**Hand-over note: palletizing robot arm, after the customer visit**

The customer builds packing lines for feed mills, cement works and bottlers, and wants a standard palletizing robot arm to sell from its catalogue. It lifts sacks, crates and cartons off a conveyor and stacks them on pallets all day. Volume is 300 a year. It is a mid-priced product: cost matters, but a stopped line costs the user more.

What they need:

- Four-axis arm, floor-mounted; 100 kg payload, gripper included, at 2500 mm working radius.
- The load stays level throughout and can be turned about the vertical.
- At 1500 mm from the centre, the tool face works from 300 to 1600 mm above the floor.
- Pallets stand all round, so the arm must swing through at least 320°.
- 400 cycles an hour, with a swing of about 110° each way.
- The base fits a space 850 mm square, mating plugs aside, and is anchored to concrete with M20 anchors.
- The arm weighs under 850 kg, for the hoists their fitters use, and can be lifted by crane.
- Tool face to ISO 9409-1-125-6-M10.
- Gripper supply at the tool end: 6 bar through an 8 mm hose, and 24 V with five outputs and five inputs on a 12-pole M12 socket.
- Three-phase 400 V. The control cabinet stands apart and is a separate job.
- Dust and splashes: IP54. No cables where a sack can catch them.
- If the control fails and one axis runs away at full speed with full load, the arm must stop itself without wrecking its main structure. The user's fitters should have it running again from a spares kit, without taking the arm apart.

Processes and suppliers are open.

## Design

**What the load asks for**

The payload weighs 981 N. Two cases size the arm: holding it at full radius, and an axis running away with it. The rest is speed: 400 cycles an hour leaves 9 s for each.

**Keeping the load level**

I could put a fifth motor at the wrist, or level the wrist with rods. The rods are not lighter: crank and links come to an estimated 49 kg. But they keep the load level by geometry, with the power off too, and save a motor, a reducer and a cabinet axis. So two parallelograms run in series, from a horn on the turret through a rear link, a bell crank on the elbow and an upper link to the wrist. The rear link is cranked by 76 mm to clear the arm's foot when the arm leans fully forward.

The forearm could be driven from the shoulder through another rod. I put its drive at the elbow instead. That hangs about 51 kg of motor and reducer on a lever of 0.99 m at full reach, which costs the shoulder some 490 N m, but it saves a rod and its bearings beside the levelling links.

The lower arm is 1060 mm and the forearm 1200 mm, with the shoulder 150 mm ahead of the waist and the tool 230 mm ahead of the wrist. With the lower arm 68.6° forward and the elbow at its limit, the tool's axis stands at 150 + 987 + 1137 + 230 = 2504 mm.

**Torque, axis by axis**

*Shoulder.* The wrist does not rotate, so the payload's lever is 987 + 1137 = 2124 mm, and it takes 981 × 2.124 = 2080 N m. With the arm's own weight I estimate 4896 N m. The 5.5 kW motor gives 35 × 178.4 × 0.8 = 4995 N m, and the reducer is rated at 4900. That is no margin worth the name. Acceleration must come from the 2.5-fold overload, 12,250 N m, so the controller has to slow the arm near full reach.

*Elbow.* The payload takes 981 × 1.2 = 1180 N m, and everything together an estimated 1800, against 2450 rated.

*Waist.* It carries no gravity torque. The payload's inertia is 100 × 2.5² = 625 kg m². Allowing as much again for the arm, the peak of 7850 N m gives 6.3 rad/s² and reaches 125°/s in 0.35 s. A swing of 110° takes about 1.2 s.

*Tool.* A load of 600 × 400 mm has 4.3 kg m², so 389 N m rated gives it 90 rad/s², ample beside the waist's 6.3.

All four reducers are bought cycloidal units, whose own bearings carry the joints. The payload's plane is only 88 mm from the shoulder reducer's seat, so at rest it tilts that by 981 × 0.088 = 86 N m. When the waist speeds up at full reach, the load's side push of 100 × 6.3 × 2.5 = 1.6 kN on a lever of 2.35 m makes that 3.7 kN m. The waist sees more still: as the shoulder's buffer is crushed, its 180 kN at r 184 make 33 kN m, and put 2 × 33,100 / (12 × 0.125) = 44 kN on the worst of its twelve M16 bolts. The supplier must confirm the tilting ratings.

**Castings, and where iron is too heavy**

At 300 a year, welded boxes would need jigs and much fitting. Patterns pay, and sand casting gives hollow shapes with bosses and lugs cast on. It asks for draft of 1.2 to 3°, ways out for the cores, and machined faces that stand proud of the skin.

The base is cast iron; turret, lower arm, crank and links are ductile iron. Taking the lower arm's waist as a box of 210 × 125 mm with 12 mm walls, the shoulder's crushed buffer gives only 33,100 N m / 403 cm³ = 82 MPa, of 250 at yield. Forearm and wrist hang on the longest levers, so they are A356, with 9 mm walls in the forearm.

The six passive pivots run on pairs of taper roller bearings. Bearing widths vary, so each spacer is ground to the gap measured between its own two cones. Pins, caps and buffers are turned; covers and brackets are laser cut. The gears are hobbed and case hardened, and only their bores and seats are ground afterwards.

**Stopping a run-away**

Each buffer must bear its drive's peak torque, then crush before the iron breaks.

| Stop | Drive's peak | Buffer yields at |
|---|---|---|
| Shoulder, r 184 | 67 kN | 709 mm² × 110 MPa = 78 kN |
| Elbow, r 158 | 39 kN | 396 mm² × 110 MPa = 43.5 kN |
| Waist, r 230 | 34 kN | 232 mm² × 235 MPa = 54 kN |
| Forearm's rise, r 220 | 28 kN | 177 mm² × 235 MPa = 42 kN |

These are the full sections. The elbow buffer's chamfered nose has only 320 mm² and bears 35 kN, so it beds in by some 0.4 mm at its first hard stop. Nor is 110 MPa sure: 1050-H14 may yield at 85, which leaves 60 and 34 kN, less than both drives' peaks. Its bar must be bought to a proven yield, or these buffers made thicker.

The waist turns ±180°, which a fixed lug can't allow. A dog on the turret therefore pushes a loose block along a trough until it meets a steel cup at ±181°.

The fourth stop exists because the upper parallelogram folds flat when the forearm is atan(210/380) = 28.9° above level. The controller stops it at 15° and a limit switch at 16°. At 17° a pin in the forearm meets a cup on the bell crank, which stays as level as the wrist. A stop between forearm and wrist would load the upper link just where its lever vanishes. Here the rear link takes the blow: 6125 / 0.187 = 33 kN from the drive with the arm fully back, and 61 kN while the cup folds at 52 kN. Its 76 mm crank turns these into about 160 and 300 MPa, which sizes its section. The common grade of ductile iron, EN-GJS-400-15, yields at 250 MPa and would bend, so this link is cast in EN-GJS-500-14, which yields at 400.

In work the upper link has little to do. Payload and wrist pull the wrist nose-down with about 300 N m, and at 15° up the lever is 104 mm, so it carries 2.9 kN at rest. At 26° up, with the cup folded solid, it would be 14 kN.

**Cables inside, or behind**

A motor on the waist's axis would block the way, so it stands 150 mm to the rear and drives a hollow reducer through spur gears. The leads rise through a tube of 57 mm bore, with 50 mm bushes at its ends. At shoulder, elbow and wrist they hang in braided loops on the arm's far side. The elbow's tightest bend is an estimated 114 mm where I want 112, so wear and sag must be watched at the run-in. The gripper's hose and lead end under the wrist, behind a clamped grommet. A small battery board in the base keeps the absolute encoders counting when the cabinet is off.

**Assembly and service**

Turret and waist reducer go onto the base, then shoulder reducer, lower arm, elbow and forearm, each joint getting its motor before the next link goes on; then the crank with the rear link, and last the wrist, built up on the bench with the upper link. Leads are drawn in at the end. Grease goes in at the motor's side of each reducer and out past its carrier. Reamed holes set the zero.

**Check against the brief**

- *100 kg at 2500 mm:* reach met, 2504 mm. That the load is held isn't shown: 4896 of 4900 N m is an estimate with no reserve. It has to be worked out from weighed parts, and tested, at reduced speed there.
- *Level and turning:* met by geometry, and by ±360° at the tool.
- *300 to 1600 mm high at 1500 mm:* met. The top is about 1820 mm; the low end needs the shoulder 31° forward and the forearm 62° down, both within limits.
- *320° of swing:* met, 360°.
- *400 cycles an hour:* to be tested. Two swings take 2.5 of the 9 s. Motor heat and bearing life, all day at that pace, are still to be worked out.
- *850 mm square, M20 anchors:* met; 723 × 670 mm, about 760 long with the fixed connectors, and eight anchor holes. Their anchors' hold in the floor must be worked out for the shoulder stop's 33 kN m.
- *Under 850 kg, crane lift:* the weight is open. The nominal mass is 769 kg, the sum of my estimates by link. That leaves 81 kg for the hoods and the heavier parts called for below, so the first arm must be weighed before the data sheet is printed. Four M16 eyebolts in the feet are to lift it: two alone bear 1000 kg at 45°, but the slings' way past the arm needs working out.
- *Tool face, gripper supply, 400 V:* met by an 8 mm union, a 12-pole M12 socket and 400 V motors, but missed at the tool face. It has the standard's holes, dowel hole and recess, but its rim is 168 mm instead of 160 and must be turned down.
- *IP54:* to be tested. *No cables where a sack can catch them:* missed. Most of the run is inside, but the motors' leads and three sleeved loops hang in the open on the far side, up to about 340 mm from the arm's middle plane, where a tall stack could reach them. Smooth hoods on turret, lower arm, forearm and wrist must cover them; their clearance has to be worked out through the whole range, and so has the cooling of the motors behind them, since the shoulder's has no torque to lose.
- *Run-away:* missed. While its drive keeps pushing, the waist brings 3.2 + 34 × 0.055 = 5.1 kJ, and its cup takes 3.3; with the arm's weight, the shoulder brings 3.5 against 2.2 and the elbow 1.7 against 1. These buffers must take more, or switches cut the drives ahead of them; then they are to be tested by dropping weights on them. Buffers change with the arm assembled. *Repair without dismantling* is missed at the rise stop: once its cup folds, the crank's hub bearings need changing too, and crank, rear link and pin boss must be inspected, since small spots may yield. The hub needs larger bearings, and those three parts more section, so that only the cup suffers when it folds at 52 kN; both have to be worked out. Shoulder and elbow running away together can fold that cup solid and cost the pin, its boss and the elbow reducer. That is a double failure, beyond the brief; the buyer has yet to be asked about it. The tool's axis has no hard stop and relies on its brake and the cabinet's stop circuit. Nor has the forearm one beyond 120° below level, but none would be reached there: the load meets the floor first. What that blow does to the arm has to be worked out. The brief exempts no axis, so the tool's must get a stop like the waist's, with a loose block, at the cost of some of its ±360°. Its buffer, its weight and the range it leaves have to be worked out.
- *Cost:* not costed.

Hoods, hub, stronger buffers and tool stop all weigh on the shoulder, which has 4 N m to spare at full reach: the castings must shed as much moment, or its motor, reducer and buffers go up a size. I have put none of this into the model that follows, and its release waits for all of it.

design.py (build123d, millimetres) builds the pieces and their assembly, and ends with product, the parts list, where each made piece names the folder of its shop programs. Its other words: bodies: what moves as one, the first standing still; joins: how the copies of a body hold; joints: a tree, each at 0 in the pose drawn; stops: copies that meet at the end of a range; loops: pins that close a linkage; couples: gears, screws, belts and cables; followers: pushed along until they touch; cables: drawn only; order: each copy with the way it comes from, and how far; show: about six seconds of the product at work; stands: false if it is held, hung or bolted down; mounted: what a wall, door or bench holds; pushed: stays until it is moved on; yearly: how many are made in a year; spec: the ratings, loads, sizes and flows of such a product; drives: what moves each axis; tools: tool points with their payload. Part 1 of 5:

FILE: design.py
"""Four-axis palletizing robot: 100 kg payload, 2500 mm reach, 769 kg."""

import math
from functools import cache
from types import SimpleNamespace

from build123d import *


# The arm's castings are drawn in side view: x forward, y up, z toward the near side, which is also their pull.


class Sizes(SimpleNamespace):
    """The named sizes of one piece or unit."""


# Axes and levelling linkage
SHOULDER = (150, 670)
LOWER_ARM, FOREARM = 1060, 1200
TOOL_AHEAD = 230
REAR_LEVER = (-527, 104)  # shoulder to horn pin, and elbow to the crank's rear pin
FRONT_LEVER = (380, 210)  # elbow to the crank's front pin, and wrist pivot to the wrist's top pin
ELBOW = (SHOULDER[0], SHOULDER[1] + LOWER_ARM)
WRIST = (ELBOW[0] + FOREARM, ELBOW[1])
HORN_PIN = (SHOULDER[0] + REAR_LEVER[0], SHOULDER[1] + REAR_LEVER[1])
RANGES, FOREARM_RISE, OVERRUN = {"J1": (-180, 180), "J2": (-57.5, 77.5), "J3": (-50, 65)}, 15, 1  # the controller's limits, and how far beyond them the hard stops stand
STOP_AT = {axis: (low - OVERRUN, high + OVERRUN) for axis, (low, high) in RANGES.items()}

# Shop standards
DRAFT, LONG_DRAFT, POCKET_DRAFT = 1.5, 1.2, 3  # foundry draft on the castings' flanks
LEAD_IN, EDGE_BREAK = 1, 0.5
PAD = 2  # machined faces stand this far above the cast skin
SPOT_FACE = 2
FIT = 0.04  # play of a spigot, off the shaft; its seat is finished to the plus side by the cutter's offset
DOWEL_SLOT = Sizes(end_float=1, spare=2)  # a spigot centres each reducer's carrier, so its dowel only clocks it, in a radial slot; spare: room under the dowel
PRESS, CAP_PRESS = 0.04, 0.08  # interference of pins and stems, and of bearing caps
CUP_PRESS, BUSH_PRESS = 0.05, 0.1  # bearing seats P7, and plastic bushes
LIP_GRIP, LARGE_LIP_GRIP = 1.2, 0.12  # by which a shaft spreads its seal's lip; in a reducer, as a share of the seal's section
PITCH = {3: 0.5, 4: 0.7, 5: 0.8, 6: 1, 8: 1.25, 10: 1.5, 12: 1.75, 16: 2}
TAP_DRILL = {3: 2.5, 4: 3.3, 5: 4.2, 6: 5, 8: 6.8, 10: 8.5, 12: 10.2, 16: 14}
CLEARANCE = {3: 3.4, 4: 4.5, 5: 5.5, 6: 6.6, 8: 9, 10: 11, 12: 13.5, 16: 17.5}
COUNTERBORE = {6: 11, 8: 15, 10: 18, 12: 20, 16: 26}
HEAD = {3: 5.5, 4: 7, 5: 8.5, 6: 10, 8: 13, 10: 16, 12: 18, 16: 24}
HEX_KEY = {3: 2.5, 4: 3, 5: 4, 6: 5, 8: 6, 10: 8, 12: 10, 16: 14}
TOOLING_D = 9  # holes by which a casting is clamped on the mill
EYE_HOLE = Sizes(d=5.5, r=39)  # the same in an eye, under its cap
THREAD_RELIEF = 2.4  # under the major diameter
CAP_HOLLOW, CAP_PRY = 1, 2  # a cap's hollow, and the width of the bevel under its rim for a lever

# Seals
O_RING_CORD, O_GROOVE_W, O_GROOVE_DEPTH, O_GROOVE_AT = 3, 4, 2.5, 2  # squeezed by a sixth
THIN_RING = Sizes(cord=2, depth=1.5, width=2.7)  # an O-ring in a counterbore, squeezed by a quarter
FOAM = Sizes(t=3, gap=2, spacer={4: (4.3, 8), 6: (6.4, 10)}, grip=0.3)  # closed-cell gaskets, squeezed by a third: their covers are drawn down on spacer rings or a rim
SEAL_WASHER = {4: (4.5, 7, 1), 5: (5.7, 9, 1), 6: (6.7, 10, 1), 8: (8.7, 13, 1), 16: (16.7, 22, 1.5)}  # bonded seals: bore, diameter, thickness


def ring_of(radius, count, start=0.0, centre=(0, 0)):
    return [polar(radius, start + 360 * k / count, centre) for k in range(count)]


def polar(radius, angle, centre=(0, 0)):
    return (centre[0] + radius * math.cos(math.radians(angle)), centre[1] + radius * math.sin(math.radians(angle)))


def plus(a, b):
    return tuple(p + q for p, q in zip(a, b))


# Servo motors with brake and absolute encoder; flanges 180 and 130 to the usual servo standard
FRAME_180 = dict(side=180, corner=8, pilot_d=114.3, pilot_l=4, bolt_r=100, bolt=12, flange_t=18, shaft_d=35, shaft_l=55, key=(10, 8, 36), key_depth=5, end_screw=8, cap_d=144, box=None)
LARGE_MOTOR = Sizes(length=222, **FRAME_180)
ELBOW_MOTOR = Sizes(length=200, **FRAME_180)
WRIST_MOTOR = Sizes(length=134, side=130, corner=8, pilot_d=110, pilot_l=5, bolt_r=72.5, bolt=8, flange_t=12, shaft_d=22, shaft_l=40, key=(6, 6, 25), key_depth=3.5, end_screw=5, cap_d=100, box=(76, 32, 110))
MOTOR_CAP_H, MOTOR_BELL, MOTOR_BEARING_W, KEY_START = 22, 26, 14, 11
POWER_PLUG = Sizes(back=64, socket_d=28, d=36, tail=48)  # back: from the motor's rear end
SIGNAL_PLUG = Sizes(back=22, socket_d=18, d=24, tail=38)
SOCKET_H, PLUG_AXIS = 16, 38

# Two-stage cycloidal reducers; z = 0 is the seat of the case's flange, +z the output.
# face_rings: the O-rings within and round the carrier's bolts; holes, here and below: tapped and drilled depth of blind ones; outlet: radius and angle of the grease's way out
SHOULDER_GEAR = Sizes(flange_d=325, flange_t=22, body_d=280, body_l=85, bore_d=260, carrier_d=230, seat=88, motor_back=129, adapter_screw_l=30, face_rings=(100, 215), bolt_holes=(28, 31),
                      screw=12, screw_l=30, screws=16, screw_r=151, grip=9.5, bolt=16, bolt_l=120, bolt_r=97, bolt_angles=(-24, -8, 8, 24), dowel=12, dowel_r=66, outlet=(80, 240),
                      module=1.5, sun=17, planet=58, pins=52, throw=1.8, face=14, crank_d=30, plate_t=23, disc_t=16, sleeve_d=52, end_screw_l=100, motor=LARGE_MOTOR)
ELBOW_GEAR = Sizes(flange_d=254, flange_t=55, body_d=208, body_l=41, bore_d=192, carrier_d=170, seat=54, motor_back=70, adapter_screw_l=45, face_rings=(72, 160), bolt_holes=(25, 28),
                   screw=10, screw_l=55, screws=16, screw_r=116, grip=25, bolt=12, bolt_l=110, bolt_r=71, bolt_angles=(-25.5, -8.5, 8.5, 25.5), dowel=10, dowel_r=48, outlet=(60, 135),
                   module=1.5, sun=17, planet=40, pins=60, throw=1.2, face=14, crank_d=22, plate_t=20, disc_t=14, sleeve_d=52, end_screw_l=80, motor=ELBOW_MOTOR)
WRIST_GEAR = Sizes(flange_d=168, flange_t=28, body_d=133, body_l=36, bore_d=125, carrier_d=114, seat=160, motor_back=54, motor_screw_l=30,
                   screw=6, screw_l=35, screws=12, screw_r=76, grip=18, bolt=8, bolt_l=30, bolt_r=49, bolt_angles=(-20, 20), dowel=8, dowel_r=45,
                   module=1, sun=18, planet=36, pins=40, throw=1, face=10, crank_d=14, plate_t=11, disc_t=8, sleeve_d=32, end_screw_l=50, motor=WRIST_MOTOR)
RUNNING_GAP, CARRIER_PILOT, GEAR_BELOW_FACE = 2, 5, 12
BACKLASH = 0.1
SLEEVE_START, SLEEVE_FLOOR, KEYWAY_RELIEF = 6, 8, 4
for g in (SHOULDER_GEAR, ELBOW_GEAR, WRIST_GEAR):
    g.face_z = g.flange_t + RUNNING_GAP + CARRIER_PILOT
    g.gear_z = g.face_z - GEAR_BELOW_FACE
    g.crank_r = g.module * (g.sun + g.planet) / 2
    g.ratio = 1 + g.pins * g.planet / g.sun
    g.input_l = g.motor_back + g.gear_z - SEAL_WASHER[g.motor.end_screw][2]
    g.sleeve_end = g.motor.shaft_l + SLEEVE_FLOOR
    g.disc_at = [(way * g.throw, 2 - g.body_l + g.plate_t + z) for way, z in ((1, 0.1), (-1, g.disc_t + 0.4))]
    g.screw_at = ring_of(g.screw_r, g.screws, 180 / g.screws)
    g.bolt_at = [polar(g.bolt_r, post + a) for post in (60, 180, 300) for a in g.bolt_angles]
    g.dowel_at = polar(g.dowel_r, 180)
    g.dowel_l = 2 * g.dowel

# Hollow waist reducer and its spur stage; heights above the floor
WAIST = Sizes(flange_d=428, flange_z=(272, 301), body_d=370, body_z=196, bore_d=344, top_bore_d=372, carrier_d=320, carrier_z=(186, 276),
              screw=10, screw_l=30, screws=20, screw_r=201, grip=15, bolt=16, bolt_l=50, bolts=12, bolt_r=125, dowel=12, dowel_l=24, dowel_at=(125, 0), outlet=(130, 90),
              sleeve_bore=70, sleeve_d=90, hub_d=126, hub_screw=8, hub_screws=8, hub_screw_r=54, unit_ratio=38,
              module=2.5, wheel=95, wheel_z=(290, 312), wheel_grip=12, wheel_pilot=9, case_ring=380, face_rings=(110, 280))
WAIST.screw_at = ring_of(WAIST.screw_r, WAIST.screws, 180 / WAIST.screws)
WAIST.bolt_at = ring_of(WAIST.bolt_r, WAIST.bolts, 180 / WAIST.bolts)
WAIST.hub_screw_at = ring_of(WAIST.hub_screw_r, WAIST.hub_screws)
PINION = Sizes(module=WAIST.module, sun=25, face=24, input_l=75, sleeve_d=70, sleeve_end=24, seal_d=90, end_screw_l=35, motor=LARGE_MOTOR)
WAIST_MOTOR_X = -WAIST.module * (WAIST.wheel + PINION.sun) / 2
WAIST_RATIO = WAIST.unit_ratio * WAIST.wheel / PINION.sun
CENTRE_BEARING = Sizes(bore=80, d=100, w=10, shoulder_d=86, relief_d=94, relief=2, end_float=1)  # 61816, above the centre gear; its outer ring floats in its seat
TUBE = Sizes(d=65, bore=57, z=(165, 340), flange_d=100, flange_z=(178, 186), screw=6, screw_l=16, depth=10, screw_r=42, seal_d=80, seal_w=8)
TUBE.screw_at = ring_of(TUBE.screw_r, 4, 45)
BUSH = Sizes(bore=50, spigot_l=12, head_d=68, head_t=8, flares=(6, 8), boss_d=100, seats=(152, 353))  # at each end of the tube; the upper one turns with turret and cables

# Grease goes in on a reducer's motor side, through it, and out by its carrier and a way in the casting behind
OUTLET = Sizes(d=8.5, ring=10, plug=10, plug_depth=14, sunk=2, past=10, arm_z=134)
OUTLET.port = OUTLET.ring + 2 * THIN_RING.cord
DRAIN = Sizes(z=160, r=303, plug=16, plug_depth=24, sunk=4, rib=(15, 143))  # the waist's, in the base

# Motor adapters
ADAPTER = Sizes(d=262, t=18, spigot_d=220, spigot_l=9, screw=10, screw_r=121, seal_d=72, seal_w=8, plug=10, plug_depth=14, plug_at=[(0, 101), (0, -101)],
                motor_screw_l=30, motor_holes=(15, 18), earth_at=(-114, 26))
ADAPTER.screw_at = ring_of(ADAPTER.screw_r, 8, 22.5)
MOTOR_PLATE = Sizes(z=339, t=25, grip=14, spigot_d=100, spigot_l=10, bore_depth=33, screw=10, screw_l=25, holes=(14, 17), screw_at=ring_of(72, 4, 45), pad_d=172, motor_screw_l=35)
GUARD = Sizes(t=4, top=586, ahead=74, side=91, flange_end=-80, notch=76, screw=6, depth=12, screw_y=(-50, 0, 50), bend_r=4)

# Angles that hold the harness: one on each adapter, one on the wrist's far cheek, and one under the base's ceiling
BRACKET = Sizes(at=(0, 8), t=5, bend_r=7.5, x=(-130, -94), foot=44, screw=6, screw_l=14, depth=12, screw_at=[(-112, -21), (-112, -35)], grommet_at=[(-130, 116)], eye_r=37)
WRIST_BRACKET = Sizes(at=(72, 0), t=4, bend_r=4, x=(-96, -60), foot=28, screw=6, screw_l=20, depth=18, screw_at=[(-87, -18), (-69, -18)], grommet_at=[(-60, 52)], eye_r=36)
ANCHOR = Sizes(at=(-180, 28), t=3, bend_r=3, x=(-68, 68), foot=28, screw=6, screw_l=12, depth=12, screw_at=[(-40, -16), (40, -16)], grommet_at=[(-32, 108), (32, 108)], drop=144, corner=18)

# Base
BASE = Sizes(foot_r=332, top_r=298, top=177, steps=[(260, 205), (237.5, 236), (215, 270)], well_r=189, wall=16, ceiling=160, floor=23, opening_r=215, rebate_r=237, cover_r=254, cover_z=6, earth_at=(-150, -90))
FOOT = Sizes(reach=410, half=92, cut=28, t=30, anchor_d=22, spot_d=42, anchor=(368, 46), dowel_d=16, dowel_r=385)
FOOT.anchor_at = [polar(FOOT.anchor[1], a + turn, polar(FOOT.anchor[0], a)) for a in (45, 135, 225, 315) for turn in (90, -90)]
FOOT.dowel_at = [polar(FOOT.dowel_r, a) for a in (45, 225)]
BOX = Sizes(rear=-388, half=155, lean=5, blend=45, wall=18, window=(206, 112), middle=92, plate=(256, 160), sheet=4, screw=6, depth=10)
BOX.screw_at = [(u, v) for u in (-116, 0, 116) for v in (-68, 0, 68) if u or v]
FLOOR_COVER = Sizes(t=2, screw=6, holes=(10, 12), screw_at=ring_of(244, 8, 22.5))

# Turret
DECK = Sizes(r=237, under=298, top=333, gear_room=316, plate=(308, 332), plate_rear=-260, plate_near=215, plate_far=-105, depth=18, plug=10, plug_at=[(-40, -150), (90, -135)],
             tooling_at=[(-240, -85), (-150, 205), (205, -160)])
HOUSING = Sizes(r=194, near=86, far=-74, rear=-54, front=246, wall=16, flange_t=33, lip_t=23, case_holes=(24, 27), adapter_holes=(15, 18), rim_near=(138, 390), rim_step=(117, 502), rim_far=(-183, 440), rim_end=655, crown_far=-42, seat_d=332)
HORN = Sizes(far=97, face=145, eye_r=42, ledge=540, scoop_r=238, window=(-147, 9, 437), web=14)
SIDE_BOX = Sizes(x=(8, 162), y=(313, 465), near=197, wall=13)
REAR_BOSS = Sizes(at=(-216, 376), r=40, blend=6, hollow_r=26, hollow_end=182, pedestal=215, face=222, cap_d=62, cap_h=12)
BOSS_HOLE_D, BOSS_STEM = 16, 16
TURRET_POCKET = [(-21, 366, 10), (204, 366, 10), (244, 490, 8), (*SHOULDER, -194), (-23, 543, 8)]
TURRET_ROOM = [(-26, 336, 10), (224, 336, 10), (268, 490, 8), (*SHOULDER, -194), (-28, 548, 8)]  # behind the cover's land
TURRET_COVER = Sizes(land=20, t=3, screw=6, depth=12, grommet_at=[(12, 460), (105, 428)],
                     screw_at=[(-42, 365), (-42, 465), (-40, 566), polar(183, 235, SHOULDER), polar(183, 270, SHOULDER), (272, 512), (228, 365), (90, 346)])

# Lower arm; a row is: height, half width, half width of the ridge, z of the corner, z of the ridge
ARM = Sizes(foot_r=151, head_r=126, waist=(107, 650, 4000), parting=150, far=112, foot_face=195, head_face=180, head_far=111, wall=12,
            foot_scoop=(10, 310), head_ramp=(1000, 31), head_blend=100, foot_floor=154, head_floor=149, belly=104, far_corner=122, pin_boss_r=42, feed_half=15,
            rows=[(-170, 175, 55, 256, 306), (168, 130, 32, 238, 286), (480, 111, 16, 220, 267), (731, 107, 14, 206, 252), (985, 120, 24, 192, 237), (1210, 150, 45, 180, 224)],
            tooling_at=(-28, LOWER_ARM + 100), rests=([(-60, 250), (60, 250)], 24), earth_at=(0, 706), earth_boss=(12, 224))  # rests: the arm lies on them and its two dogs on the mill
ARM_COVER = Sizes(at=[(0, 370), (0, 750)], window=(64, 120), size=(112, 168), t=3, frame=18, screw=6, depth=12,  # over the core's windows in the far side
                  screw_at=[(x, y) for x in (-44, 44) for y in (-72, 0, 72)])
ARM_COVER.hole_at = [plus(at, hole) for at in ARM_COVER.at for hole in ARM_COVER.screw_at]
ARM_BOSS = Sizes(at=(95, 84), r=40, face=231, cap_d=48, cap_h=19)

# Forearm
FORE = Sizes(root_r=158, tip_r=83, belly=(362, -587, 530), parting=16, near=50, far_root=-88, far_tip=-18, taper=(300, 1080), wall=9, recess_floor=14, recess_r=147, ring=(155, 57), blend=6,
             hub_r=62, near_hub_r=54, hub=52, case_depth=33, adapter_depth=30, pad_screw=6, pad_depth=8, pads=[(612, 126), (1088, 96)], pad_size=(34, 40), lug_near=82,
             ports=[(420, 36, -82), (690, 24, -58), (960, 12, -34)], tooling_at=[(FOREARM + 50, -48), polar(138, 150), polar(138, 225)])

# Harness. A grommet has a hole of each cable's own size, and no other; a to d are the leads of J1 to J4.
# The holes of a loop's leads lie close, within the bore of its braided sleeve: eight at shoulder and elbow, and from the forearm on the wrist's four, with the switch's lead beside them.
CABLE = Sizes(power=13, wrist_power=9, signal=7, air=8, tool=8, switch=5, earth=4, backup=2.5, arm_sleeve=32, wrist_sleeve=24)
GROMMET = Sizes(d=50, l=12, flange_d=60, flange_t=4, boss_d=68, grip=0.4, barb_d=51.6, barbs=(9, 5.2, 3.2),
                hole_at={"power a": (-8, 8), "power b": (8, 8), "signal a": (-13, -5), "signal b": (13, -5),
                         "power c": (-6, 6), "power d": (8.5, 6.5), "signal c": (-10.5, -4.5), "signal d": (11.5, -2.5), "air": (-3.5, -10.5), "tool": (6, -9.5), "earth": (3.5, -0.5), "switch": (2.5, 12.5)},
                wrist_hole_at={"power d": (-1.5, 6), "signal d": (7, 2), "air": (-6, -3), "tool": (3, -6), "switch": (0, 17)})
TURRET_CABLES = {"power a": CABLE.power, "signal a": CABLE.signal, "power b": CABLE.power, "signal b": CABLE.signal}
WRIST_CABLES = {"power d": CABLE.wrist_power, "signal d": CABLE.signal, "air": CABLE.air, "tool": CABLE.tool}
FOREARM_CABLES = {**WRIST_CABLES, "switch": CABLE.switch}
ARM_CABLES = {"power c": CABLE.power, "signal c": CABLE.signal, **FOREARM_CABLES, "earth": CABLE.earth}

# Bell crank and links
CRANK = Sizes(far=201, parting=240, near=246, eye_r=42, webs=(11, 11, 7), tooling_at=[polar(EYE_HOLE.r, a, at) for a, at in ((90, (0, 0)), (45, REAR_LEVER), (200, FRONT_LEVER))])
CRANK_OUTLINE = [(0, 0, 43), (158, 10, -110), (*FRONT_LEVER, 41), (-358, 66, 185), (*REAR_LEVER, 40), (-372, 52, -100), (-212, -17, -168)]
CRANK_POCKETS = [[(-476, 177, 12), (-372, 52, -126), (-240, 190, 12), (-240, 227, 12), (-358, 66, 173)],  # the rear arm's lower rim is heavy, for the rise stop's blow
                 [(-204, 190, 12), (-212, -17, -193), (-20, 100, 12), (-20, 170, 12), (-42, 227, 12), (-204, 227, 12)],
                 [(16, 72, 12), (158, 10, -122), (310, 182, 12), (310, 227, 12), (50, 227, 12), (16, 160, 12)]]
LINK = Sizes(eye_d=88, eye_l=50, depth=72, thick=34, flange=8, web=9, rib=9, bow=76, knee=134, rear_ribs=(372, 688), upper_ribs=(130, 444, 756, 1070))

# Pivots: z = 0 is the face that the pin's collar bears on, +z runs through the eye; tapered roller bearings 32907
PIVOT = Sizes(stub_d=32, stub_l=30, collar_d=42, seal_w=6, d=35, bearing_d=55, bearing_w=14, first=8, stand_out=0.1, spacer_d=40, nut_d=52, nut_t=8, pitch=1.5,
              host_l=31, washer_d=44, washer_t=7, screw=10, screw_l=25, cap_d=84, cap_t=3, cap_seat_d=62, cap_spigot=6)
# The crank's hub is closed on the arm, where nothing can back up a press: its cap is pushed in by hand, and its O-ring snaps into a shallow groove
HUB_CAP = Sizes(spigot=10, groove=(3, 3 + O_GROOVE_W), catch_d=PIVOT.cap_seat_d + 0.6, ring=57)
CIRCLIP = Sizes(t=2.5, groove_d=58, groove_w=5.15, bore=50, gap=24)  # two lie between an eye's cups; they have no lugs, and leave each cage 2.5 of room
PIVOT.cup_seat_d = PIVOT.bearing_d - CUP_PRESS
PIVOT.spacer = 2 * (CIRCLIP.t + PIVOT.stand_out)  # the press fit narrows each cup, so its cone stands out of it by this much more
PIVOT.second = PIVOT.first + PIVOT.bearing_w + PIVOT.spacer
PIVOT.nut_z = PIVOT.second + PIVOT.bearing_w
PIVOT.end = RUNNING_GAP + LINK.eye_l
PIVOT.cap_floor = PIVOT.nut_z + 2
CIRCLIP.groove_z = PIVOT.second - (PIVOT.spacer + CIRCLIP.groove_w) / 2
LINK_PLANE = HORN.face + RUNNING_GAP + LINK.eye_l / 2
CRANK_FACE, CRANK_CAP = HORN.face + PIVOT.end + RUNNING_GAP, CRANK.near + 1
ELBOW_PIN_FACE = ARM.head_face + PAD

# Wrist, about its pivot
HAND = Sizes(hub_r=62, hub=(56, 117), cheek=(76, 100), deck_r=109, deck=(-WRIST_GEAR.seat, -108), eye_r=43, eye_far=76, bridge=(88, -156, -140), blend=5, seat=132,
             air_at=(114, 62), case_depth=19, motor_depth=21, plug=10, plug_depth=15, plug_way=58)
HAND_CHEEK = [(0, 0, 60), (94, -150, 8), (222, -150, 8), (275, -160, -22), (330, -128, 8), (*FRONT_LEVER, 39), (100, 104, -80)]
HAND_FAR_CHEEK = [(0, 0, 60), (94, -150, 8), (205, -150, 8), (205, -122, 8), (190, 10, -110)]
HAND_WINDOW = [(180, -84, 25), (272, -84, 25), (303, 92, 35), (180, -19, 26)]
HAND_RECESS = [(76, -125, 5), (96, -143, 5), (172, -143, 5), (172, -125, 5)]
HAND_FACET = [(339, -105, 102), (312, -137, 102), (337, -137, 80)]  # the bevel at the foot of the front post
# Two tapered roller bearings 32910 stand back to back in the forearm's hub. The shaft is screwed to the wrist's near cheek, and its sleeve floats in the far one;
# the nut clamps shoulder, cones, spacer and sleeve, all of steel, and leaves the cheeks alone
AXLE = Sizes(d=50, bearing_d=72, bearing_w=15, seat=27, stand_out=0.05, bore_d=65, spacer_d=56, collar=(64, 8, 12), journal_d=58, seal_w=8, sleeve_end=95, flange_d=84, flange_t=8,
             screw=6, screw_l=25, depth=19, screw_at=ring_of(36, 6), nut_d=70, nut_t=11, pitch=1.5, cap_d=124, cap_seat_d=86, cap_seat=92,
             hollow=(32, -85))  # the shaft is drilled from its flange to that height, to spare the shoulder's drive
AXLE.cup_seat_d = AXLE.bearing_d - CUP_PRESS
AXLE.cones = (AXLE.seat + AXLE.stand_out, AXLE.seat + AXLE.stand_out + AXLE.bearing_w)
TOOL_SOCKET = Sizes(at=(108, 30), thread=16, pitch=1.5, hole_d=16.5, panel=4, room_d=28, body_d=20, body_l=22, length=14, nut=(19, 4))  # M12 A-coded, IEC 61076-2-101, sunk into the bridge's underside
FLANGE = Sizes(d=168, t=30, circle_r=62.5, screw=10, screw_depth=16, recess_d=80, recess=8, dowel=10, dowel_depth=10, plug=8, plug_depth=12, plug_z=18, plug_spot=(16, 2), passage_d=4, passage_r=36,
               passage_ring=6, grip=16)  # holes, dowel and recess to ISO 9409-1-125-6-M10
FLANGE.screw_at, FLANGE.dowel_at = ring_of(FLANGE.circle_r, 6), polar(FLANGE.circle_r, 90)

# Hard stops. Each has a buffer of soft metal. It bears the drive's peak torque; when the loaded axis runs away at full speed it is crushed, spares the castings, and is replaced.
# Shoulder: 67 kN from the drive, 1.8 kJ and the arm's weight. Its buffer yields at 78 kN, and takes 2.2 kJ in 18 mm, with 180 kN at the end.
# Elbow: 39 kN, 0.9 kJ and the forearm's weight. Its buffer yields at 43 kN, and takes 1 kJ in 16 mm, with 90 kN at the end.
ROOT_BLEND = 3
SLUG = Sizes(l=45, floor=12, screw=6, screw_l=25, depth=15)
BUFFER, ELBOW_BUFFER = Sizes(d=32, r=184, z=107, crush=5.5), Sizes(d=25, r=158, z=73)  # r, z: where the axis lies; crush: degrees that the arm runs on


def buffer_lug(buffer, angle, way, outline, length=SLUG.l):
    """It carries a buffer whose nose lies at that angle and looks anticlockwise (1) or clockwise (-1); the outline is that for clockwise."""
    return Sizes(angle=angle, way=way, offset=-way * length, buffer_r=buffer.r, z=buffer.z, outline=outline if way < 0 else [(x, -y, r) for x, y, r in outline[::-1]])


# A lug's outline is given where it is struck, with x running outward at its angle and the struck face on y = 0.
# The arm's foot carries the shoulder's two buffers, half sunk into its far side; the front one looks out under a brow. The turret's lugs slope down behind, from ramp[0] to ramp[1].
# The front buffer leads the brow by its crush, so that the arm has stopped before the rear link's upper eye reaches its flank.
ARM_LUG = Sizes(angle=39, offset=0, z=127, far=90, outline=[(170, 4, 4), (192, 4, 4), (202, 30, 5), (198, 46, 4)])  # its back roofs the buffer's seat
ARM_STOPS = [buffer_lug(BUFFER, angle, way, [(164, 4, 4), (198, 4, 4), (170, 62, 4), (138, 58, 4)]) for angle, way in ((ARM_LUG.angle - BUFFER.crush, -1), (180 - ARM_LUG.angle, 1))]
ARM_POCKETS = [buffer_lug(BUFFER, stop.angle, stop.way, [(166, -75, 6), (235, -75, 6), (235, 2, 6), (166, 2, 6)]) for stop in ARM_STOPS]
FRONT_LUG = Sizes(angle=ARM_STOPS[0].angle - STOP_AT["J2"][1], offset=0, z=BUFFER.z, near=124, ramp=(-24, -66), outline=[(172, -3, 3), (172, -68, 3), (210, -68, 3), (210, -3, 3)])
REAR_LUG = Sizes(angle=ARM_STOPS[1].angle - STOP_AT["J2"][0], offset=0, z=BUFFER.z, near=124, ramp=(30, 74), outline=[(172, 3, 3), (194, 3, 3), (190, 76, 3), (163, 76, 3)])
FORE_LUG = Sizes(angle=0, offset=14, z=73, outline=[(154, 5, 5), (180, 5, 5), (170, 43, 5)])
# The ear behind the forearm's root runs between the elbow's two buffers, each on a dog of the arm's head: one under its crown, one on its belly
FORE_EAR = Sizes(angle=182, span=20, offset=0, z=ELBOW_BUFFER.z, near=86, r=(141, 173), shelf=[(*polar(r, a), 8) for r, a in ((148, 152), (176, 178), (176, 206), (148, 232))])
FORE_EAR.outline = [*((r, 5, 5) for r in FORE_EAR.r), *((*polar(5, FORE_EAR.span - 90, polar(r, FORE_EAR.span)), 5) for r in FORE_EAR.r[::-1])]
DOG = Sizes(far=60, outline=[(128, 5, 5), (169, 5, 5), (140, 58, 5), (110, 38, 5)], feet=[[(-40, 160, 26), (40, 160, 26)], [(*polar(166, a), 27) for a in (262, 292)]],
            crown=[(-62, 100, 10), (62, 100, 10), (40, 160, 28), (-40, 160, 28)], crown_z=(113, 168))
HEAD_STOPS = [buffer_lug(ELBOW_BUFFER, FORE_EAR.angle - STOP_AT["J3"][1], 1, DOG.outline), buffer_lug(ELBOW_BUFFER, FORE_EAR.angle + FORE_EAR.span - STOP_AT["J3"][0], -1, DOG.outline)]

# The forearm's rise has a hard stop of its own, whatever J2 and J3 are: behind the bell crank, which stays level, a pin in the forearm meets a steel cup. The rear link takes the blow, and the upper link none of it.
# The cup's floor is its nose, and its screw slides back through the lug as it folds. It is solid before the forearm lines up with the crank's front lever
RISE_STOP = FOREARM_RISE + 2 * OVERRUN
STOP_PIN = Sizes(r=220, angle=47, d=50, seat=-80, tip_d=34, tip=(165, 198), bores=((36, 45), (28, 155)), boss_r=39, core_d=36)  # heights are the forearm's; bores: diameter, and the height it reaches
STOP_PIN.at = polar(STOP_PIN.r, STOP_PIN.angle)
STOP_PIN.boss = [(104, 142, 6), (*STOP_PIN.at, STOP_PIN.boss_r), (192, 137, 6), (195, 151, -5), (*STOP_PIN.at, STOP_PIN.boss_r), (105, 156, -5)]  # on the forearm's back, from flank to flank
RISE_CUP = Sizes(d=25, wall=2.5, l=60, floor=8, edge=1, r=STOP_PIN.r, z=184, screw=6, screw_l=90, lug_t=31, lug_far=168)
RISE_CUP.ahead = STOP_PIN.tip_d / 2 + (RISE_CUP.d / 2 - RISE_CUP.edge) * math.tan(math.radians(DRAFT))  # from the pin's axis to the middle of the nose, which leans with the draft
RISE_LUG = buffer_lug(RISE_CUP, STOP_PIN.angle + RISE_STOP + math.degrees(math.asin(RISE_CUP.ahead / STOP_PIN.r)), -1,
                      [(207, 4, 4), (233, 4, 4), (228, RISE_CUP.lug_t - 4, 4), (198, RISE_CUP.lug_t - 4, 4)], RISE_CUP.l)

# A limit switch cuts the drives before that: a lobe on the wrist's far hub opens it one degree past the controller's limit.
# The switch's sizes run from the roller's middle; at: from the pivot to there; touch: how far it is pressed at the controller's limit
SWITCH = Sizes(at=71, roller=(12, 5), plunger_d=10, body=(17, 72), section=(30, 18), travel=5, screw=4, screw_l=30, depth=14, screw_at=[(27, -10), (27, 10)], pad=(24, 40))
LOBE = Sizes(foot_r=65, r=69.5, slope=30, touch=0.7, end=225, z=(2 - HAND.cheek[0], -HAND.hub[0]))

# The waist's stop: a dog under the reducer's flange drives a block along a trough on the base's far side, which gives it more than a full turn, until the block meets a steel cup.
# The drive's peak is 34 kN there, and a run-away 3.2 kJ. The cup yields at 54 kN, and folds at 60 kN over 55 mm. Heights above the floor; half and tooth: degrees to each side
WAIST_STOP = Sizes(angle=126, track_r=211, track_z=228)
WAIST_DOG = Sizes(r=(187, 210), half=31, t=16, tooth=6, tooth_z=230, spigot_d=16.8, spigot_l=13, screw_l=60, screw_at=[polar(WAIST.screw_r, k * 180 / WAIST.screws) for k in (-3, -1, 1, 3)])
BLOCK = Sizes(half=7, nose_r=187.5, nose_z=(229, 245), play=0.3)
CUP = Sizes(d=32, wall=2.5, l=90, floor=10, edge=3, r=230, z=237, screw=6, screw_l=35, countersink=13.5)
TROUGH = Sizes(r=(212, 257), z=(216, 258), open_r=200, side=253, corner=10, wall=26, boss_r=285, boss_corner=12, cover_r=217, cover_t=3, screw=6, depth=12, screw_at=[polar(271, a) for a in (-36, -12, 12, 36)])
WAIST_STOP.travel = OVERRUN + WAIST_DOG.tooth + BLOCK.half
WAIST_STOP.mouth = WAIST_STOP.travel + BLOCK.half

# Zeroing: as drawn, each axis has two reamed holes in line for a ground pin; those of J4 lie one above the other, for a fork gauge
ZERO = Sizes(d=8, depth=12, waist=polar(226, 60), shoulder=polar(180, 150), ear_r=13, ear_far=ARM_LUG.z, elbow=polar(139, 280), wrist=(TOOL_AHEAD, -146), flange_z=10)

# Threads for eyebolts to DIN 580: four in the feet lift the folded robot, the others lift turret and lower arm at assembly
LIFT = Sizes(foot=16, foot_at=ring_of(352, 4, 45), screw=12, depth=22, deck_at=[(x, way * y) for x, y in ((195, 112), (-135, 180)) for way in (1, -1)])

# Connector plate, in its own plane: x across, y up, z outward
HAN = Sizes(at=[(-42, 28), (-42, -28)], flange=(113, 43), height=29, cutout=(86, 35), behind=18, holes=(103, 32), screw=4, gasket=1, module=(15, 34))  # bulkhead housing, size 16 B, with a frame for four modules
AIR = Sizes(at=(45, -43), thread=16, pitch=1, hole_d=16.5, hose_d=CABLE.air, hex=19, head=14, length=30, nut_t=5)
EARTH = Sizes(at=(82, -43), size=6, length=16, washer=(6.4, 11, 0.7), bond_l=10, depth=12, spot_d=14)
HATCH = Sizes(at=(60, 6), size=(76, 72), opening=(56, 36), t=3, screw=4, screw_at=[(0, -28), (0, 28)])  # in front of the cell
BOARD = Sizes(at=(60, 16), size=(76, 64), corner=3, t=1.6, stand=25, hole_at=[(x, y) for x in (-33, 33) for y in (-27, 27)], hole_d=3.2, plug_x=(-21, -7, 7, 21), plug_y=22,
              cell_at=(-26, -12), pegs=[(2.75, 6), (49.23, -6)], peg_d=2.64)  # pegs: of the cell's holder, from its plus pin


def belt(circles, grow=0.0):
    """The face inside a belt that runs anticlockwise round circles (x, y, r); it passes a negative radius on the inside, as a hollow."""
    circles = [(Vector(x, y), r + grow) for x, y, r in circles]
    runs = []
    for (a, ra), (b, rb) in zip(circles, circles[1:] + circles[:1]):
        way = math.atan2((b - a).Y, (b - a).X) - math.asin((rb - ra) / (b - a).length)
        out = Vector(math.sin(way), -math.cos(way))
        runs.append((a + out * ra, b + out * rb, Vector(math.cos(way), math.sin(way))))
    edges = []
    for (start, end, way), following in zip(runs, runs[1:] + runs[:1]):
        edges += [Edge.make_line(start, end), Edge.make_tangent_arc(end, way, following[0])]
    return Face(Wire(edges))


def slab(x0, x1, y0, y1, r=5):
    """A rectangle with round corners, between its sides."""
    return belt([(x0 + r, y0 + r, r), (x1 - r, y0 + r, r), (x1 - r, y1 - r, r), (x0 + r, y1 - r, r)])


def centred(size, at=(0, 0), r=5):
    return slab(at[0] - size[0] / 2, at[0] + size[0] / 2, at[1] - size[1] / 2, at[1] + size[1] / 2, r)


def disc(at, r):
    return Face(Wire.make_circle(r, Plane((*at, 0))))


def polygon(points):
    return Face(Wire.make_polygon(points))


def drafted(face, z0, z1, draft=DRAFT, edge=0):
    """The face at z0, drawn to z1 with foundry draft; edge rounds the far end."""
    solid = Solid.extrude_taper(face if face.normal_at().Z > 0 else -face, (0, 0, abs(z1 - z0)), draft)
    if edge:
        solid = solid.fillet(edge, solid.faces().sort_by(Axis.Z)[-1].edges())
    return (solid if z1 > z0 else solid.mirror(Plane.XY)).translate((0, 0, z0))


def prism(face, z0, z1):
    return Solid.extrude(face, (0, 0, z1 - z0)).translate((0, 0, z0))


def across(points, plane, reach=1500):
    """A profile on that plane, run through everything."""
    return Solid.extrude(plane.offset(-reach) * polygon(points), plane.z_dir * 2 * reach)


def spun(profile):
    """A round body about z, from its (diameter, z) points."""
    return Solid.revolve(polygon([(d / 2, 0, z) for d, z in profile]), 360, Axis.Z)


def tube(bore, d, z0, z1):
    return spun([(bore, z0), (d, z0), (d, z1), (bore, z1)])


def blend(r, z, size):
    """The fillet round a boss of radius r that stands at the height z."""
    with BuildPart() as collar:
        with BuildSketch(Plane.XZ):
            with Locations((r - 1, z - 1)):
                Rectangle(size + 1, size + 1, align=Align.MIN)
            with Locations((r + size, z + size)):
                Circle(size, mode=Mode.SUBTRACT)
        revolve(axis=Axis.Z)
    return collar.part


def root_blend(boss, z, size, within):
    """The fillet round a boss of any outline that stands at the height z, as far as it lies within that face."""
    with BuildPart() as root:
        add([boss & prism(centred((2000, 2000)), z - 1, z + 2 * size), prism(centred((2000, 2000)), z - 2, z)])
        fillet(root.faces().filter_by(Plane.XY).group_by(Axis.Z)[1][0].inner_wires()[0].edges(), size)
        add(drafted(within, z - 1, z + size + 1), mode=Mode.INTERSECT)
    return root.part


def sector(r0, r1, middle, half):
    ends = [[(*polar(r, middle + k * half), 0) for k in (-1, 0, 1)] for r in (r0, r1)]
    return Face(Wire([Edge.make_three_point_arc(*ends[0]), Edge.make_line(ends[0][2], ends[1][2]), Edge.make_three_point_arc(*ends[1][::-1]), Edge.make_line(ends[1][0], ends[0][0])]))


def stepped(*steps, lead=LEAD_IN):
    """A bore from z = 0 downward: (diameter, depth) for each step, with a lead-in at its mouth and room above it."""
    mouth = steps[0][0] + 2 * lead
    points, top = [(0, 0.5), (mouth, 0.5), *([(mouth, 0)] if lead else [])], lead
    for d, depth in steps:
        points += [(d, -top), (d, -depth)]
        top = depth
    return spun(points + [(0, -top)])


def drill_depth(size, depth):
    return depth + math.ceil(3 * PITCH[size])


def tapped(size, depth, drilled=None, lead=0):
    return stepped((size, depth), (TAP_DRILL[size], drilled or drill_depth(size, depth)), lead=lead)


def plain(d, depth):
    return stepped((d, depth), lead=0)


def countersunk(size, d, depth):
    return stepped((CLEARANCE[size], depth), lead=(d - CLEARANCE[size]) / 2)


def o_groove(bore):
    """In a flat face, for an O-ring of that bore."""
    return tube(bore + O_RING_CORD - O_GROOVE_W, bore + O_RING_CORD + O_GROOVE_W, -O_GROOVE_DEPTH, 0.5)


def dowel_slot(d):
    """Along x, with a lead-in; a dowel of that diameter stands as deep in it."""
    outline, c = [(way * DOWEL_SLOT.end_float, 0, (d + FIT) / 2) for way in (-1, 1)], EDGE_BREAK
    return prism(belt(outline), -d - DOWEL_SLOT.spare, -c).fuse(drafted(belt(outline, 2 * c), c, -c, 45))


def faces_on(shape, *planes):
    """Its faces that lie in these planes and look the same way."""
    return [face for plane in planes for face in shape.faces().filter_by(plane) if abs(plane.to_local_coords(face.center()).Z) < 0.01 and face.normal_at().dot(plane.z_dir) > 0]


def break_edges(shape, *planes):
    """Chamfers the rims of the part's machined faces in these planes."""
    c = EDGE_BREAK
    for plane in planes:
        for rim in sorted((face.outer_wire().edges() for face in faces_on(shape, plane)), key=len, reverse=True):
            if len(rim) > 1:
                chamfer(rim, c)
            else:
                d = 2 * rim[0].radius
                cut(spun([(d - 4 * c, -c), (d + c, -c), (d + c, 1.5 * c)]), Plane(rim[0].arc_center, z_dir=-plane.z_dir))


def cut(tool, plane, points=((0, 0),)):
    """Sinks the tool into the part at each point of the plane."""
    add([tool.moved(Location(plane) * Pos(*p)) for p in points], mode=Mode.SUBTRACT)


def above(z):
    return Plane.XY.offset(z)


def below(z):
    """Looks down; y runs the other way."""
    return Plane((0, 0, z), x_dir=(1, 0, 0), z_dir=(0, 0, -1))


def flipped(points):
    return [(x, -y) for x, y in points]


def level(y, way=1, x=0):
    """A level plane of a piece in side view, looking up (1) or down (-1)."""
    return Plane((x, y, 0), x_dir=(1, 0, 0), z_dir=(0, way, 0))


def radial(r, angle, z, centre=(0, 0)):
    """Looks outward from a point of a circle about z."""
    return Plane((*polar(r, angle, centre), z), z_dir=(*polar(1, angle), 0))


def lug_place(sizes, centre):
    return Pos(*centre) * Rot(0, 0, sizes.angle) * Pos(0, sizes.offset)


def lug(sizes, z0, z1, centre=(0, 0)):
    """A stop lug, drawn from z0 to z1."""
    return drafted(lug_place(sizes, centre) * belt(sizes.outline, abs(sizes.z - z0) * math.tan(math.radians(DRAFT))), z0, z1, edge=2)

def ramped_lug(sizes, housing):
    """One of the turret's lugs, blended into the housing's face, to which its back slopes down."""
    (flat, end), top, z = sizes.ramp, sizes.near + 1, HOUSING.near
    block, profile = lug(sizes, z - 3, sizes.near, SHOULDER), [(-flat, z - 3), (-flat, top), (flat, top), (end, z - 1), (end, z - 3)]
    return block.fuse(root_blend(block, z, ROOT_BLEND, housing)) & across(profile, Plane(lug_place(sizes, SHOULDER) * Plane.YZ.location))


def buffer_seat(sizes, centre=(0, 0)):
    """On a lug of the lower arm or the crank; it leans with the draft, and so does the face that the buffer meets."""
    return Plane(lug_place(sizes, centre) * Pos(sizes.buffer_r, 0, sizes.z) * Rot(-sizes.way * (90 + DRAFT), 0, 0))


def outlet_port(depth):
    """A grease way under a carrier, with the counterbore for its O-ring."""
    return stepped((OUTLET.port, THIN_RING.depth), (OUTLET.d, depth), lead=0)


def motor_bolts(motor):
    return ring_of(motor.bolt_r, 4, 45)


def host_bore(depth):
    """From the back of whatever carries a pivot pin: room for its washer, and the cap's seat."""
    return stepped((PIVOT.cap_seat_d, depth - PIVOT.host_l))


def eye_bore(length=LINK.eye_l):
    """One straight seat for the seal and both cups, the circlip's groove and the cap's seat, from the pin's side (z = 0) upward."""
    p, c, seat = PIVOT, LEAD_IN, PIVOT.cup_seat_d
    inner, outer, cap = (z - RUNNING_GAP for z in (CIRCLIP.groove_z, CIRCLIP.groove_z + CIRCLIP.groove_w, p.cap_floor))
    return spun([(0, -1), (seat + 2 * c, -1), (seat + 2 * c, 0), (seat, c), (seat, inner), (CIRCLIP.groove_d, inner), (CIRCLIP.groove_d, outer), (seat, outer),
                 (seat, cap), (p.cap_seat_d, cap), (p.cap_seat_d, length - c), (p.cap_seat_d + 2 * c, length), (p.cap_seat_d + 2 * c, length + 1), (0, length + 1)])


# ---- Castings. stock is the machining allowance; with 0 the pads have their finished heights.

BOX_FACE = Plane((BOX.rear, 0, BOX.middle), x_dir=(0, -1, 0), z_dir=(-1, 0, 0))
BASE_PAD = WAIST.carrier_z[0] + CARRIER_PILOT
FOOT.holes = [(FOOT.anchor_at, FOOT.anchor_d, FOOT.t - SPOT_FACE), (LIFT.foot_at, LIFT.foot, FOOT.t - SPOT_FACE), (FOOT.dowel_at, FOOT.dowel_d, FOOT.t)]  # places, diameter and the height of the mouth
ANCHOR.hole_at = [plus(ANCHOR.at, (-v, u)) for u, v in ANCHOR.screw_at]


DRAIN_FACE = radial(DRAIN.r, WAIST.outlet[1], DRAIN.z)
DRAIN.way = DRAIN.r - WAIST.outlet[0] + OUTLET.past
TROUGH_PLACE = Rot(0, 0, WAIST_STOP.angle)
CUP_SEATS = [Plane(TROUGH_PLACE * Rot(0, 0, way * WAIST_STOP.mouth) * Pos(CUP.r, way * CUP.l, CUP.z) * Rot(way * 90, 0, 0)) for way in (-1, 1)]  # on the trough's end walls, looking in
CUP_SCREW_SEATS = [Plane(seat.offset(-TROUGH.wall).origin, z_dir=-seat.z_dir) for seat in CUP_SEATS]
TROUGH.hole_at = [tuple((TROUGH_PLACE * Pos(*at)).position)[:2] for at in TROUGH.screw_at]


def trough_face(inner, outer, end, corner, side=None):
    """About x, between two radii. Its ends lie square to the cups, end beyond their mouths; side: where its outer wall runs straight along them."""
    beside = lambda x, y, way: polar(y, way * (WAIST_STOP.mouth + 90), polar(x, way * WAIST_STOP.mouth))
    on_circle = lambda r, way: beside(math.sqrt(r ** 2 - end ** 2), end, way)
    ends = [[*([beside(side, math.sqrt(outer ** 2 - side ** 2), way), beside(side, end, way)] if side else [on_circle(outer, way)]), on_circle(inner, way)] for way in (-1, 1)]
    with BuildSketch() as face:
        with BuildLine():
            ThreePointArc(ends[0][0], (outer, 0), ends[1][0])
            ThreePointArc(ends[0][-1], (inner, 0), ends[1][-1])
            for points in ends:
                Polyline(*points)
        make_face()
        fillet([v for v in face.vertices() if any(math.dist((v.X, v.Y), at) < 0.01 for points in ends for at in points[-2:])], corner)
    return face.face()


def trough_room(inner):
    return TROUGH_PLACE * trough_face(inner, TROUGH.r[1], CUP.l, TROUGH.corner, TROUGH.side)


def trough_boss(stock):
    with BuildPart() as boss:
        add(prism(TROUGH_PLACE * trough_face(BASE.well_r + 4, TROUGH.boss_r, CUP.l + TROUGH.wall, TROUGH.boss_corner), BASE.top - 1, TROUGH.z[1] + stock))
        draft(boss.faces().filter_by(Plane.XY, reverse=True), above(CUP.z), DRAFT)
    return boss.part


def base_body(stock=0):
    b, lean = BASE, 2 * math.tan(math.radians(DRAFT))
    cone = lambda z: 2 * (b.foot_r - (b.foot_r - b.top_r) * z / b.top)
    profile, z0 = [(0, b.top - 1)], b.top - 1
    for r, z in b.steps:
        top = z + stock * (z == b.steps[-1][1])
        profile += [(2 * r + lean * (z - z0), z0), (2 * r - lean * (top - z), top)]
        z0 = z
    floor = BASE_PAD + stock
    profile += [(2 * b.well_r + lean * (top - BASE_PAD), top), (2 * b.well_r + lean * stock, floor), (0, floor)]
    foot = [(250, -FOOT.half), (FOOT.reach - FOOT.cut, -FOOT.half), (FOOT.reach, FOOT.cut - FOOT.half)]
    low, high, half = -20, b.top + 20, BOX.half + 20 * math.tan(math.radians(BOX.lean))
    with BuildPart() as body:
        add(spun([(0, low), (cone(low), low), (cone(high), high), (0, high)]))
        add(drafted(slab(BOX.rear - 60, -200, -half, half, 25), low, high, BOX.lean))
        fillet([e for e in body.edges() if e.bounding_box().size.Z > b.top and BOX.rear < e.center().X < 0], BOX.blend)
        split(bisect_by=above(b.top), keep=Keep.BOTTOM)
        split(bisect_by=above(-stock), keep=Keep.TOP)
        fillet(body.edges().group_by(Axis.Z)[-1], 4)
        add(spun(profile))
        fillet([e for e in body.edges().filter_by(GeomType.CIRCLE) if any(abs(e.arc_center.Z - z) < 0.1 and abs(e.radius - r) < 0.1 for r, z in b.steps[:2])], 4)
        add(trough_boss(stock))
        with PolarLocations(0, 4, 45):
            add(drafted(polygon(foot + flipped(foot[::-1])), -stock, FOOT.t))
        split(bisect_by=BOX_FACE, keep=Keep.BOTTOM)
    return body.part


def base_room():
    b = BASE
    inner = [2 * (b.foot_r - b.wall - (b.foot_r - b.top_r) * z / b.top) for z in (b.floor, b.ceiling)]
    groove = (2 * (b.well_r + b.wall + 2), 2 * (b.steps[0][0] - b.wall), b.steps[0][1] - b.wall)
    with BuildPart() as room:
        add(spun([(0, -30), (2 * b.opening_r, -30), (2 * b.opening_r, b.floor), (inner[0], b.floor), (inner[1], b.ceiling), (groove[1], b.ceiling), (groove[1], groove[2]),
                  (groove[0], groove[2]), (groove[0], b.ceiling), (0, b.ceiling)]))
        fillet([e for e in room.edges().filter_by(GeomType.CIRCLE) if e.radius > b.opening_r + 1 or e.arc_center.Z > b.ceiling - 1], 6)
        add(prism(slab(BOX.rear + BOX.wall, -240, -BOX.plate[0] / 2 + 4, BOX.plate[0] / 2 - 4, 8), b.floor + 4, b.ceiling - 4))
        with BuildSketch(BOX_FACE.offset(30)):
            RectangleRounded(*BOX.window, 8)
        extrude(amount=-30 - BOX.wall - 10)
        rib = Rot(0, 0, WAIST.outlet[1]) * slab(WAIST.outlet[0] - OUTLET.past - DRAIN.rib[0], b.foot_r, -DRAIN.rib[0], DRAIN.rib[0], 12)
        add([prism(rib, DRAIN.rib[1], b.steps[0][1]), prism(disc((0, 0), BUSH.boss_d / 2), BUSH.seats[0], b.top)], mode=Mode.SUBTRACT)
    return room.part


def make_base():
    stop, rim, c = WAIST_STOP, BASE.steps[-1][1], EDGE_BREAK
    with BuildPart() as base:
        add(base_body())
        near, far = (Face(faces_on(base, below(0))[0].outer_wire().offset_2d(k * c, Kind.INTERSECTION)) for k in (1, 2))
        add(prism(near, -c, 1.5 * c).cut(drafted(far, 3 * c, -2 * c, 45)), mode=Mode.SUBTRACT)  # the underside's rim is chamfered
        chamfer([edge for edge in faces_on(base, above(TROUGH.z[1]))[0].edges() if math.hypot(*tuple(edge @ 0.5)[:2]) > TROUGH.cover_r], c)
        add(base_room(), mode=Mode.SUBTRACT)
        cut(stepped((WAIST.carrier_d, CARRIER_PILOT), (TUBE.flange_d + 2, BASE_PAD - TUBE.flange_z[0]), (TUBE.d, 45)), above(BASE_PAD))
        cut(plain(TUBE.d + 2 * O_GROOVE_W, O_GROOVE_DEPTH), above(TUBE.flange_z[0]))
        for bore in WAIST.face_rings:
            cut(o_groove(bore), above(WAIST.carrier_z[0]))
        cut(plain(CLEARANCE[WAIST.bolt], 40), above(BASE_PAD), WAIST.bolt_at)
        cut(plain(COUNTERBORE[WAIST.bolt], SPOT_FACE), below(BASE.ceiling), WAIST.bolt_at + flipped([BASE.earth_at]))
        cut(tapped(EARTH.size, EARTH.depth), below(BASE.ceiling + SPOT_FACE), flipped([BASE.earth_at]))
        cut(tapped(ANCHOR.screw, ANCHOR.depth), below(BASE.ceiling), flipped(ANCHOR.hole_at))
        cut(dowel_slot(WAIST.dowel), above(WAIST.carrier_z[0]), [WAIST.dowel_at])
        cut(tapped(TUBE.screw, TUBE.depth), above(TUBE.flange_z[0]), TUBE.screw_at)
        cut(stepped((FOOT.spot_d, SPOT_FACE)), above(FOOT.t), FOOT.anchor_at + LIFT.foot_at)  # for M20 anchors and eyebolts
        for points, d, top in FOOT.holes:
            cut(stepped((d, 40)), above(top), points)
            cut(stepped((d, 40)), below(0), flipped(points))
        cut(stepped((2 * BASE.cover_r, BASE.cover_z), (2 * BASE.rebate_r, BASE.cover_z + FOAM.gap), lead=0), below(0))
        cut(tapped(FLOOR_COVER.screw, *FLOOR_COVER.holes), below(BASE.cover_z), FLOOR_COVER.screw_at)
        cut(tapped(BOX.screw, BOX.depth), BOX_FACE, BOX.screw_at)
        cut(outlet_port(WAIST.carrier_z[0] - DRAIN.z), above(WAIST.carrier_z[0]), [polar(*WAIST.outlet)])
        cut(tapped(DRAIN.plug, DRAIN.plug_depth, DRAIN.way), DRAIN_FACE)
        cut(plain(ZERO.d, ZERO.depth), above(BASE.steps[1][1]), [ZERO.waist])
        cut(plain(2 * stop.track_r, rim - stop.track_z), above(rim))
        add([prism(trough_room(TROUGH.open_r), stop.track_z, rim), prism(trough_room(TROUGH.r[0]), TROUGH.z[0], stop.track_z + 1)], mode=Mode.SUBTRACT)
        cut(tapped(TROUGH.screw, TROUGH.depth), above(TROUGH.z[1]), TROUGH.hole_at)
        for seat in CUP_SCREW_SEATS:
            cut(countersunk(CUP.screw, CUP.countersink, TROUGH.wall + 1), seat)
    return base.part


ADAPTER_SEAT = {"shoulder": SHOULDER_GEAR.seat - SHOULDER_GEAR.motor_back + ADAPTER.t, "elbow": ELBOW_GEAR.seat - ELBOW_GEAR.motor_back + ADAPTER.t}
HORN_OUTLINE = [(-247, 325, 8), (60, 325, 8), (60, 438, 8), (*SHOULDER, -HORN.scoop_r), (-55, HORN.ledge - 6, 6), (-145, HORN.ledge + 9, -9), (*HORN_PIN, HORN.eye_r + 1)]


def both_ways(face, parting, near, far, draft=DRAFT, edge=0):
    return drafted(face, parting, near, draft, edge).fuse(drafted(face, parting, far, draft, edge))


def turret_horn(stock=0):
    with BuildPart() as horn:
        add(drafted(belt(HORN_OUTLINE), HORN.far, HORN.face - PAD, LONG_DRAFT, edge=3))
        add(drafted(slab(*HORN.window[:2], DECK.gear_room - 10, HORN.window[2]), HORN.face, HORN.far - 1), mode=Mode.SUBTRACT)
        pocket = [(-262, 470, 14), (-165, 470, 14), (-165, 520, 14), (-325, 700, 14)]
        add(drafted(belt(pocket), HORN.far - 1, HORN.face - PAD - HORN.web, POCKET_DRAFT, edge=5), mode=Mode.SUBTRACT)
        add(drafted(disc(HORN_PIN, HORN.eye_r - 5), HORN.face - 5, HORN.face + stock))
        add(drafted(disc(HORN_PIN, HORN.eye_r - 2), HORN.far + 5, HORN.far - PAD - stock))
        pedestal = drafted(belt([(-250, 321, 5), (-169, 321, 5), (*REAR_BOSS.at, REAR_BOSS.r + 2)]), HORN.far + 20, REAR_BOSS.pedestal - 1, LONG_DRAFT, edge=2)
        add([pedestal, root_blend(pedestal, HORN.face - PAD, REAR_BOSS.blend, (belt(HORN_OUTLINE, -4.5) & slab(-300, HORN.window[0] - 3, DECK.under, HORN.window[2])).face())])
        add(drafted(disc(REAR_BOSS.at, REAR_BOSS.r - 3), REAR_BOSS.pedestal - 3, REAR_BOSS.face, edge=2))
        add(drafted(disc(REAR_BOSS.at, REAR_BOSS.hollow_r), HORN.far - 1, REAR_BOSS.hollow_end, POCKET_DRAFT, edge=8), mode=Mode.SUBTRACT)
    return horn.part


def turret_pedestal(stock=0):
    h, far_seat = HOUSING, ADAPTER_SEAT["shoulder"]
    corners = [(h.rear + 6, 316, 6), (h.front - 5, 316, 6), (*SHOULDER, h.r)]
    inside_rim = polygon([(-120, 329), (h.front - 14, 329), (h.front + 114, 760), (h.front + 114, 900), (-120, 900)])
    with BuildPart() as pedestal:
        add(both_ways(belt(corners), 0, h.rim_near[0], h.rim_far[0], LONG_DRAFT))
        add(across([(290, 200), (h.rim_near[1], 200), (h.rim_near[1], h.rim_near[0] + 0.5), h.rim_step[::-1], (h.rim_step[1] + 1, h.near), (900, h.near), (900, h.crown_far),
                    (h.rim_end, h.far), (h.rim_far[1], h.rim_far[0] - 0.5), (h.rim_far[1], -200), (290, -200)], Plane.YZ), mode=Mode.INTERSECT)
        add([drafted(inside_rim, 200, h.near, LONG_DRAFT).translate((1, -2, 0)), drafted(inside_rim, -200, h.far, LONG_DRAFT).translate((1, -2, 0))], mode=Mode.SUBTRACT)
        add(drafted(disc(SHOULDER, h.r - h.wall + 2), h.far - 60, far_seat + PAD, POCKET_DRAFT, edge=6), mode=Mode.SUBTRACT)
        add(drafted(disc(SHOULDER, ADAPTER.d / 2 + 1), far_seat + 5, far_seat - stock))
        add(drafted(disc(SHOULDER, h.seat_d / 2), h.near - 3, SHOULDER_GEAR.seat + stock))
        add([ramped_lug(sizes, belt(corners, -2)) for sizes in (FRONT_LUG, REAR_LUG)])
        add(drafted(slab(*SIDE_BOX.x, *SIDE_BOX.y, 6), h.near - 3, SIDE_BOX.near, LONG_DRAFT, edge=2))
        add(prism(belt([(-44, 450, 6), (40, 438, 8), (*SHOULDER, -HORN.scoop_r - 3), (-44, 508, 6)]), h.near - 3, HORN.far + 3))
    return pedestal.part
